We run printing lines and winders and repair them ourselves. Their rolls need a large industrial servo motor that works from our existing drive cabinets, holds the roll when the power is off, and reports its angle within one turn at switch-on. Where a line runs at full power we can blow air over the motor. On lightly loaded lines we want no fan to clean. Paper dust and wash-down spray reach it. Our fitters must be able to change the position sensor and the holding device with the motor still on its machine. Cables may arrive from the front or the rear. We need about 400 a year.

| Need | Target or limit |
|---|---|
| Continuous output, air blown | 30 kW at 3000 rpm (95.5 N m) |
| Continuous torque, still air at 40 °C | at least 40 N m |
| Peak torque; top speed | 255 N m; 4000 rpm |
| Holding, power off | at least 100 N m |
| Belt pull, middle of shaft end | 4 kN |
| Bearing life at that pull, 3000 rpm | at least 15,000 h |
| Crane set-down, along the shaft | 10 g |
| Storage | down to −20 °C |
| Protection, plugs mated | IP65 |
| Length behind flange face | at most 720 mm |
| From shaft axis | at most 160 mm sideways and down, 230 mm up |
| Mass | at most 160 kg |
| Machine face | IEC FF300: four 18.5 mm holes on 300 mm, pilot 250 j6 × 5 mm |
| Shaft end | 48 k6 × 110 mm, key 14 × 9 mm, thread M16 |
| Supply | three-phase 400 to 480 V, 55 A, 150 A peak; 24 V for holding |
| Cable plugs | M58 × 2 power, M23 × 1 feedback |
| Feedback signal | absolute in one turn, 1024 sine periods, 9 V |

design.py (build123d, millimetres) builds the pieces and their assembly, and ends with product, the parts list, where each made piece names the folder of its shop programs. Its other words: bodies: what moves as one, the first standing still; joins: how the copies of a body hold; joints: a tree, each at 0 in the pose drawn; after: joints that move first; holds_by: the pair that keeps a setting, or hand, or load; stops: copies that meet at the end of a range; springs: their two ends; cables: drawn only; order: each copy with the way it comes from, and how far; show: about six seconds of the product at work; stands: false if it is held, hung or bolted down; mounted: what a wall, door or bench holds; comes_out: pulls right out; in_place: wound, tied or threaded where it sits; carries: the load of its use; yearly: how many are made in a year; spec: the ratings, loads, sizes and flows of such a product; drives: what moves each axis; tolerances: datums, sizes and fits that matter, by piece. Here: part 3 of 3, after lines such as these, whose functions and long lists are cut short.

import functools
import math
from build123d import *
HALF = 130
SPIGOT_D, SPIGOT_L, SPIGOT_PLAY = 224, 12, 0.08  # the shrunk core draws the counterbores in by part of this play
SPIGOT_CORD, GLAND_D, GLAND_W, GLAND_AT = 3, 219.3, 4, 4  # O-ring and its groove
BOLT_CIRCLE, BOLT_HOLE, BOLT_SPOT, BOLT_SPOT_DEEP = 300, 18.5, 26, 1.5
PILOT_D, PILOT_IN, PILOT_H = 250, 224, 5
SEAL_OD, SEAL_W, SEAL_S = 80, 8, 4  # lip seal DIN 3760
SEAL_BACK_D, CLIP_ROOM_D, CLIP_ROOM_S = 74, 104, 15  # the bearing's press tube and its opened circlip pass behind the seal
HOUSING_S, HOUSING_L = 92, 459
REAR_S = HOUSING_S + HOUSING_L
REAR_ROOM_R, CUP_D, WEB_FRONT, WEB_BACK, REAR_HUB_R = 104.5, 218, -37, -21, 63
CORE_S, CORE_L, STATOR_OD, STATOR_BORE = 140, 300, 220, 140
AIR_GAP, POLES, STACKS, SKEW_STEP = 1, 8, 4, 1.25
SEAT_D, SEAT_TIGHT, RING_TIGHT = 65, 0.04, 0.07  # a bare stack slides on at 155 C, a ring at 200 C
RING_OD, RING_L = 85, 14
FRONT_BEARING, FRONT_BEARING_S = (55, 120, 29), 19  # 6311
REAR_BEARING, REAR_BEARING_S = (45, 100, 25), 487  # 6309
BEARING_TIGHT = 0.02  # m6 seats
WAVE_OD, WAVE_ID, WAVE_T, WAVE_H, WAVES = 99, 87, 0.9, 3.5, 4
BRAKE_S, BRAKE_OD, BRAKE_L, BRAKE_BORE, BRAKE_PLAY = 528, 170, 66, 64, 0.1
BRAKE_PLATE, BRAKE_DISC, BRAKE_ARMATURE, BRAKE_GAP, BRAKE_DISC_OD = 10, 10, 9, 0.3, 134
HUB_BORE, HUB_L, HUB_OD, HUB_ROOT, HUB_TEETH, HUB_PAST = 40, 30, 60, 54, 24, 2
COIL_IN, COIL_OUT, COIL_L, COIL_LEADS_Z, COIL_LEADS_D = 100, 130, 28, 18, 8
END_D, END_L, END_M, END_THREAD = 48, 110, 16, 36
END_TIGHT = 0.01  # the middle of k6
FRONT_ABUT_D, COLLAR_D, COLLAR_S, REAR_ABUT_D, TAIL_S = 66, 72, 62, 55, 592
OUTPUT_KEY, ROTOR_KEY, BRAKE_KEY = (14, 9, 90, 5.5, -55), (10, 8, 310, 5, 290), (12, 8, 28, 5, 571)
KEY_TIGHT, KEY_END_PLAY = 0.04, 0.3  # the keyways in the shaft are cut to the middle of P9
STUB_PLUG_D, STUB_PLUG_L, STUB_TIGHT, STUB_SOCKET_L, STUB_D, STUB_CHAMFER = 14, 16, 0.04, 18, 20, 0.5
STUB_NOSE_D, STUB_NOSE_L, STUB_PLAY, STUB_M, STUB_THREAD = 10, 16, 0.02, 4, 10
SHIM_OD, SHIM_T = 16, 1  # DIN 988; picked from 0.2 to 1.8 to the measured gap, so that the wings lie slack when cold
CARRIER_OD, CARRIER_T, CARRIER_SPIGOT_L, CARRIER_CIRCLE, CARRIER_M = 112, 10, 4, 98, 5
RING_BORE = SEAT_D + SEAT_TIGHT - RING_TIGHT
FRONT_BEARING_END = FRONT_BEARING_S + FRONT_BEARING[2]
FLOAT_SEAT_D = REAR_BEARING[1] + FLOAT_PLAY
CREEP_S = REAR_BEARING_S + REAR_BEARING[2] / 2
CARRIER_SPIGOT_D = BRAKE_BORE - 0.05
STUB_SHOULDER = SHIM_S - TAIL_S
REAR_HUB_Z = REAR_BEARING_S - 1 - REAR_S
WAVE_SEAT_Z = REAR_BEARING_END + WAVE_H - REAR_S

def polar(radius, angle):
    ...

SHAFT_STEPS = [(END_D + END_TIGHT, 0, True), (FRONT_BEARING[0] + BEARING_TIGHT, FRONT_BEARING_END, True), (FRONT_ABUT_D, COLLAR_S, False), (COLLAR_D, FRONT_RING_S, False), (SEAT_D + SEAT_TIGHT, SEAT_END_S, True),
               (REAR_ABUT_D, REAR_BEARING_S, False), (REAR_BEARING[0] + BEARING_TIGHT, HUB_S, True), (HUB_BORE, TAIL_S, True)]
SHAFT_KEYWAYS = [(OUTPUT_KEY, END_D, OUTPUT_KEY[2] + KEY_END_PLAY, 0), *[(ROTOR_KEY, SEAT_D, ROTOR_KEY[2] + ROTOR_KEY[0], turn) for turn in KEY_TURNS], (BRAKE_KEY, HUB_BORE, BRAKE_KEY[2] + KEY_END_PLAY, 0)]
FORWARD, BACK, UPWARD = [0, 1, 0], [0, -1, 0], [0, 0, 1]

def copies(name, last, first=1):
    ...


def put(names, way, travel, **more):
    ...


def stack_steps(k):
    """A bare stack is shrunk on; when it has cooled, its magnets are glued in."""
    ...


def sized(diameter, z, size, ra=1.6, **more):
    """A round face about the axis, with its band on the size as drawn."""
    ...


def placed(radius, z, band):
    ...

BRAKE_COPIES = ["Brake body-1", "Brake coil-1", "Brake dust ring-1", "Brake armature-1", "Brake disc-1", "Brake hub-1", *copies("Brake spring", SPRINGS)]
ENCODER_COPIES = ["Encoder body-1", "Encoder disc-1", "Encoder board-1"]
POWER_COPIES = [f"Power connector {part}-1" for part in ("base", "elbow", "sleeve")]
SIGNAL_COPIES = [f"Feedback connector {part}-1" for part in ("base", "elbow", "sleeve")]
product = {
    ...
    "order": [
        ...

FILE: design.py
        # the front bearing is clamped in the flange on the bench, away from the magnets
        {"group": "front end", "steps": [
            {"put": ["Front flange-1"]},
            put(["Front bearing inner ring-1", "Front bearing outer ring-1"], BACK, 90),
            put("Bearing retainer-1", BACK, 60),
            put(copies("Retainer screw, thread lock", 4), BACK, 70),
            put("Spigot O-ring-1", BACK, 15)]},
        {"group": "rotor", "steps": [
            {"put": ["Shaft-1"]},
            put("Shrink ring-1", BACK, 480),
            put("Rotor key-1", UPWARD, 15),
            put("Rotor key-2", [0, 0, -1], 15),
            put("End plate-1", BACK, 470),
            *[step for k in range(STACKS) for step in stack_steps(k)],
            put("End plate-2", BACK, 160),
            put("Shrink ring-2", BACK, 155),
            put("Stub shaft-1", BACK, 25),
            # here the rotor is balanced to G2.5, with half keys in the open keyways, and then magnetised as a whole
            put(["Rear bearing inner ring-1", "Rear bearing outer ring-1"], BACK, 140),
            put("Brake key-1", UPWARD, 15),
            put("@front end", FORWARD, 220),  # pressed on by the inner ring, with a tube through the seal's seat
            put("Bearing circlip-1", FORWARD, 135)]},
        put("@rotor", FORWARD, 540),
        put(copies("Flange screw", 8), FORWARD, 120),
        put("Dowel-1", BACK, 20),
        {"group": "rear end", "steps": [{"put": ["Rear housing-1"]}, put("Wave washer-1", FORWARD, 40), put("Bearing O-ring-1", FORWARD, 25), put("Spigot O-ring-2", FORWARD, 70)]},
        put("@rear end", BACK, 145),
        put([*copies("Rear screw", 6), "Long rear screw-1"], BACK, 115),
        put("Lead grommet-1", BACK, 130),  # over the leads' free ends, before their contacts are crimped on
        put(BRAKE_COPIES, BACK, 120),
        put(copies("Brake screw, thread lock", 3), BACK, 130),
        put("Hub circlip-1", BACK, 80),
        put("Encoder carrier-1", BACK, 55),
        put(copies("Carrier screw, thread lock", 3), BACK, 60),
        put("Encoder shim-1", BACK, 45),
        put(ENCODER_COPIES, BACK, 45),
        put(["Encoder screw, thread lock-1", *copies("Wing screw, thread lock", 2)], BACK, 50),
        put(["Brake socket-1", "Thermistor socket-1"], BACK, 40),
        put(copies("Lug screw", 2), BACK, 45),
        # each connector comes with its short leads crimped on; the phase leads are drawn out of the deck, crimped, and latched into the insert
        put(["Power O-ring-1", "Feedback O-ring-1"], UPWARD, 10),
        put(SIGNAL_COPIES[0], UPWARD, 20),
        put(copies("Feedback connector screw", 4), UPWARD, 20),
        put(SIGNAL_COPIES[1:], UPWARD, 20),
        put(POWER_COPIES, UPWARD, 20),
        put(copies("Power connector screw", 4), UPWARD, 90),
        put("Earth lug-1", BACK, 40),
        put("Earth screw, thread lock-1", BACK, 45),
        put(["Brake plug-1", "Thermistor plug-1"], BACK, 35),
        put("Encoder plug-1", UPWARD, 15),
        put("Lead tie-1", BACK, 40),
        put("Lug screw-3", BACK, 45),
        {"group": "cover", "steps": [{"put": ["Rear cover-1"]}, put("Cover O-ring-1", FORWARD, 15)]},
        put("@cover", BACK, 20),
        put(copies("Cover screw", 6), BACK, 20),
        put("Shaft seal-1", FORWARD, 125),  # over a fitting sleeve, which covers the keyway
        put("Output key-1", UPWARD, 15),
        put("Shroud-1", [1, 0, 0], 70),
        put("Shroud-2", [-1, 0, 0], 70),
        put(copies("Shroud screw, thread lock", 6), [1, 0, 0], 20),
        put(copies("Shroud screw, thread lock", 12, 7), [-1, 0, 0], 20),
        put("Deck screw-1", UPWARD, 15),
        put(copies("Lifting eye", 2), UPWARD, 20),
    ],
    "show": [
        {"move": {"brake": BRAKE_GAP}, "seconds": 0.4},
        {"move": {"shaft": 1080}, "seconds": 2.2, "steady": True},
        {"move": {"shaft": 720}, "seconds": 1.2},
        {"move": {"brake": 0}, "seconds": 0.4},
        {"move": {"power swivel": -90}, "seconds": 0.9},
        {"move": {"power swivel": 0}, "seconds": 0.9},
    ],
    "tolerances": {
        # The shaft end runs true within 0.05, pilot and flange face within 0.125 (IEC 60072-1)
        "Shaft": {"general": "ISO 2768-mK", "datums": [[(FRONT_BEARING[0] + FRONT_ABUT_D) / 4, 0, FRONT_BEARING_END], [SHAFT_STEPS[1][0] / 2, 0, FRONT_BEARING_S + 10]], "features": [
            sized(END_D + END_TIGHT, -END_L / 2, "js6", 0.8, position=0.03),  # 48 k6
            sized(FRONT_BEARING[0] + BEARING_TIGHT, FRONT_BEARING_S + 10, "js6", 0.4),  # 55 m6, and the seal's track
            sized(SEAT_D + SEAT_TIGHT, CORE_S + CORE_L / 2, "js6", 0.8, position=0.03),  # 65 p6
            sized(REAR_BEARING[0] + BEARING_TIGHT, CREEP_S, [-0.011, 0.005], 0.8, position=0.03),  # 45 m6
            sized(HUB_BORE, BRAKE_KEY[4], "h6", 0.8, position=0.03),
            sized(STUB_PLUG_D, TAIL_S - STUB_PLUG_L / 2, "H7", position=0.04),
            placed(HUB_BORE / 3, TAIL_S, 0.2),
            *[{"at": [side * (width - KEY_TIGHT) / 2, polar(diameter / 2 - deep / 2, 90 + turn)[1], middle], "place": 0.01}  # P9
              for (width, _, _, deep, middle), diameter, _, turn in SHAFT_KEYWAYS for side in (-1, 1)]]},
        "Front flange": {"general": "ISO 2768-mK", "datums": [[(SPIGOT_D / 2 + HALF) / 2, 0, HOUSING_S], [(SPIGOT_D - SPIGOT_PLAY) / 2, 0, HOUSING_S + GLAND_AT / 2]], "features": [
            sized(SPIGOT_D - SPIGOT_PLAY, HOUSING_S + GLAND_AT / 2, "js7"),
            sized(FRONT_BEARING[1], FRONT_BEARING_S + 10, "H6", 0.8, position=0.03),
            sized(PILOT_D, -PILOT_H / 2, [-0.013, 0.016], position=0.04),  # j6
            sized(SEAL_OD, SEAL_S + SEAL_W / 2, "H8", position=0.1),
            placed((PILOT_D / 2 + HALF) / 2, 0, 0.05),
            placed((CLIP_ROOM_D + FRONT_BEARING[1]) / 4, FRONT_BEARING_S, 0.05)]},
        "Housing": {"general": "ISO 2768-mK", "datums": [[(SPIGOT_D / 2 + HALF) / 2, 0, 0], [SPIGOT_D / 2, 0, SPIGOT_L / 2]], "features": [
            sized(SPIGOT_D, SPIGOT_L / 2, "H7"),
            sized(STATOR_OD, HOUSING_L / 2, "js7", position=0.04),
            sized(SPIGOT_D, HOUSING_L - SPIGOT_L / 2, "H7", position=0.04),
            placed((SPIGOT_D / 2 + HALF) / 2, HOUSING_L, 0.1)]},
        "Rear housing": {"general": "ISO 2768-mK", "datums": [[(SPIGOT_D / 2 + HALF) / 2, 0, 0], [(SPIGOT_D - SPIGOT_PLAY) / 2, 0, -GLAND_AT / 2]], "features": [
            sized(SPIGOT_D - SPIGOT_PLAY, -GLAND_AT / 2, "js7"),
            sized(FLOAT_SEAT_D, REAR_HUB_Z + 6, "js6", 0.8, position=0.03),
            sized(BRAKE_OD + BRAKE_PLAY, WEB_BACK - 1, "js8", position=0.1),
            placed((WAVE_ID + WAVE_OD) / 4, WAVE_SEAT_Z, 0.05),
            placed(COIL_IN / 2, BRAKE_S - REAR_S, 0.1)]},
        "Shrink ring": {"general": "ISO 2768-mK", "features": [sized(RING_BORE, RING_L / 2, "H6", 0.8)]},
        "Stub shaft": {"general": "ISO 2768-mK", "features": [
            sized(STUB_PLUG_D + STUB_TIGHT, -STUB_PLUG_L / 2, "js7"),
            sized(STUB_NOSE_D - STUB_PLAY, STUB_SHOULDER + STUB_NOSE_L / 2, "js7", position=0.03),
            placed(SHIM_OD / 2, STUB_SHOULDER, 0.05)]},
        "Encoder carrier": {"general": "ISO 2768-mK", "features": [sized(CARRIER_SPIGOT_D, -CARRIER_SPIGOT_L / 2, "js8"), placed(CARRIER_OD / 2 - 2, CARRIER_T, 0.05)]},
    },
    "stands": False,  # at work it hangs on its flange
    "mounted": ["Front flange-1"],
    "carries": [{"on": ["Shaft-1"], "newtons": 4000}],
    "spec": {
        "grams": 127000, "volts": 460, "watts": 30000, "ip": 65, "rpm": 4000,  # watts at the shaft; IP65 with both plugs mated
        "mates": [["Front flange-1", f"PCD {BOLT_CIRCLE}"], ["Shaft-1", f"M{END_M}"]],
        "loads": [{"joint": "shaft", "newton_metres": 255}],
    },
}
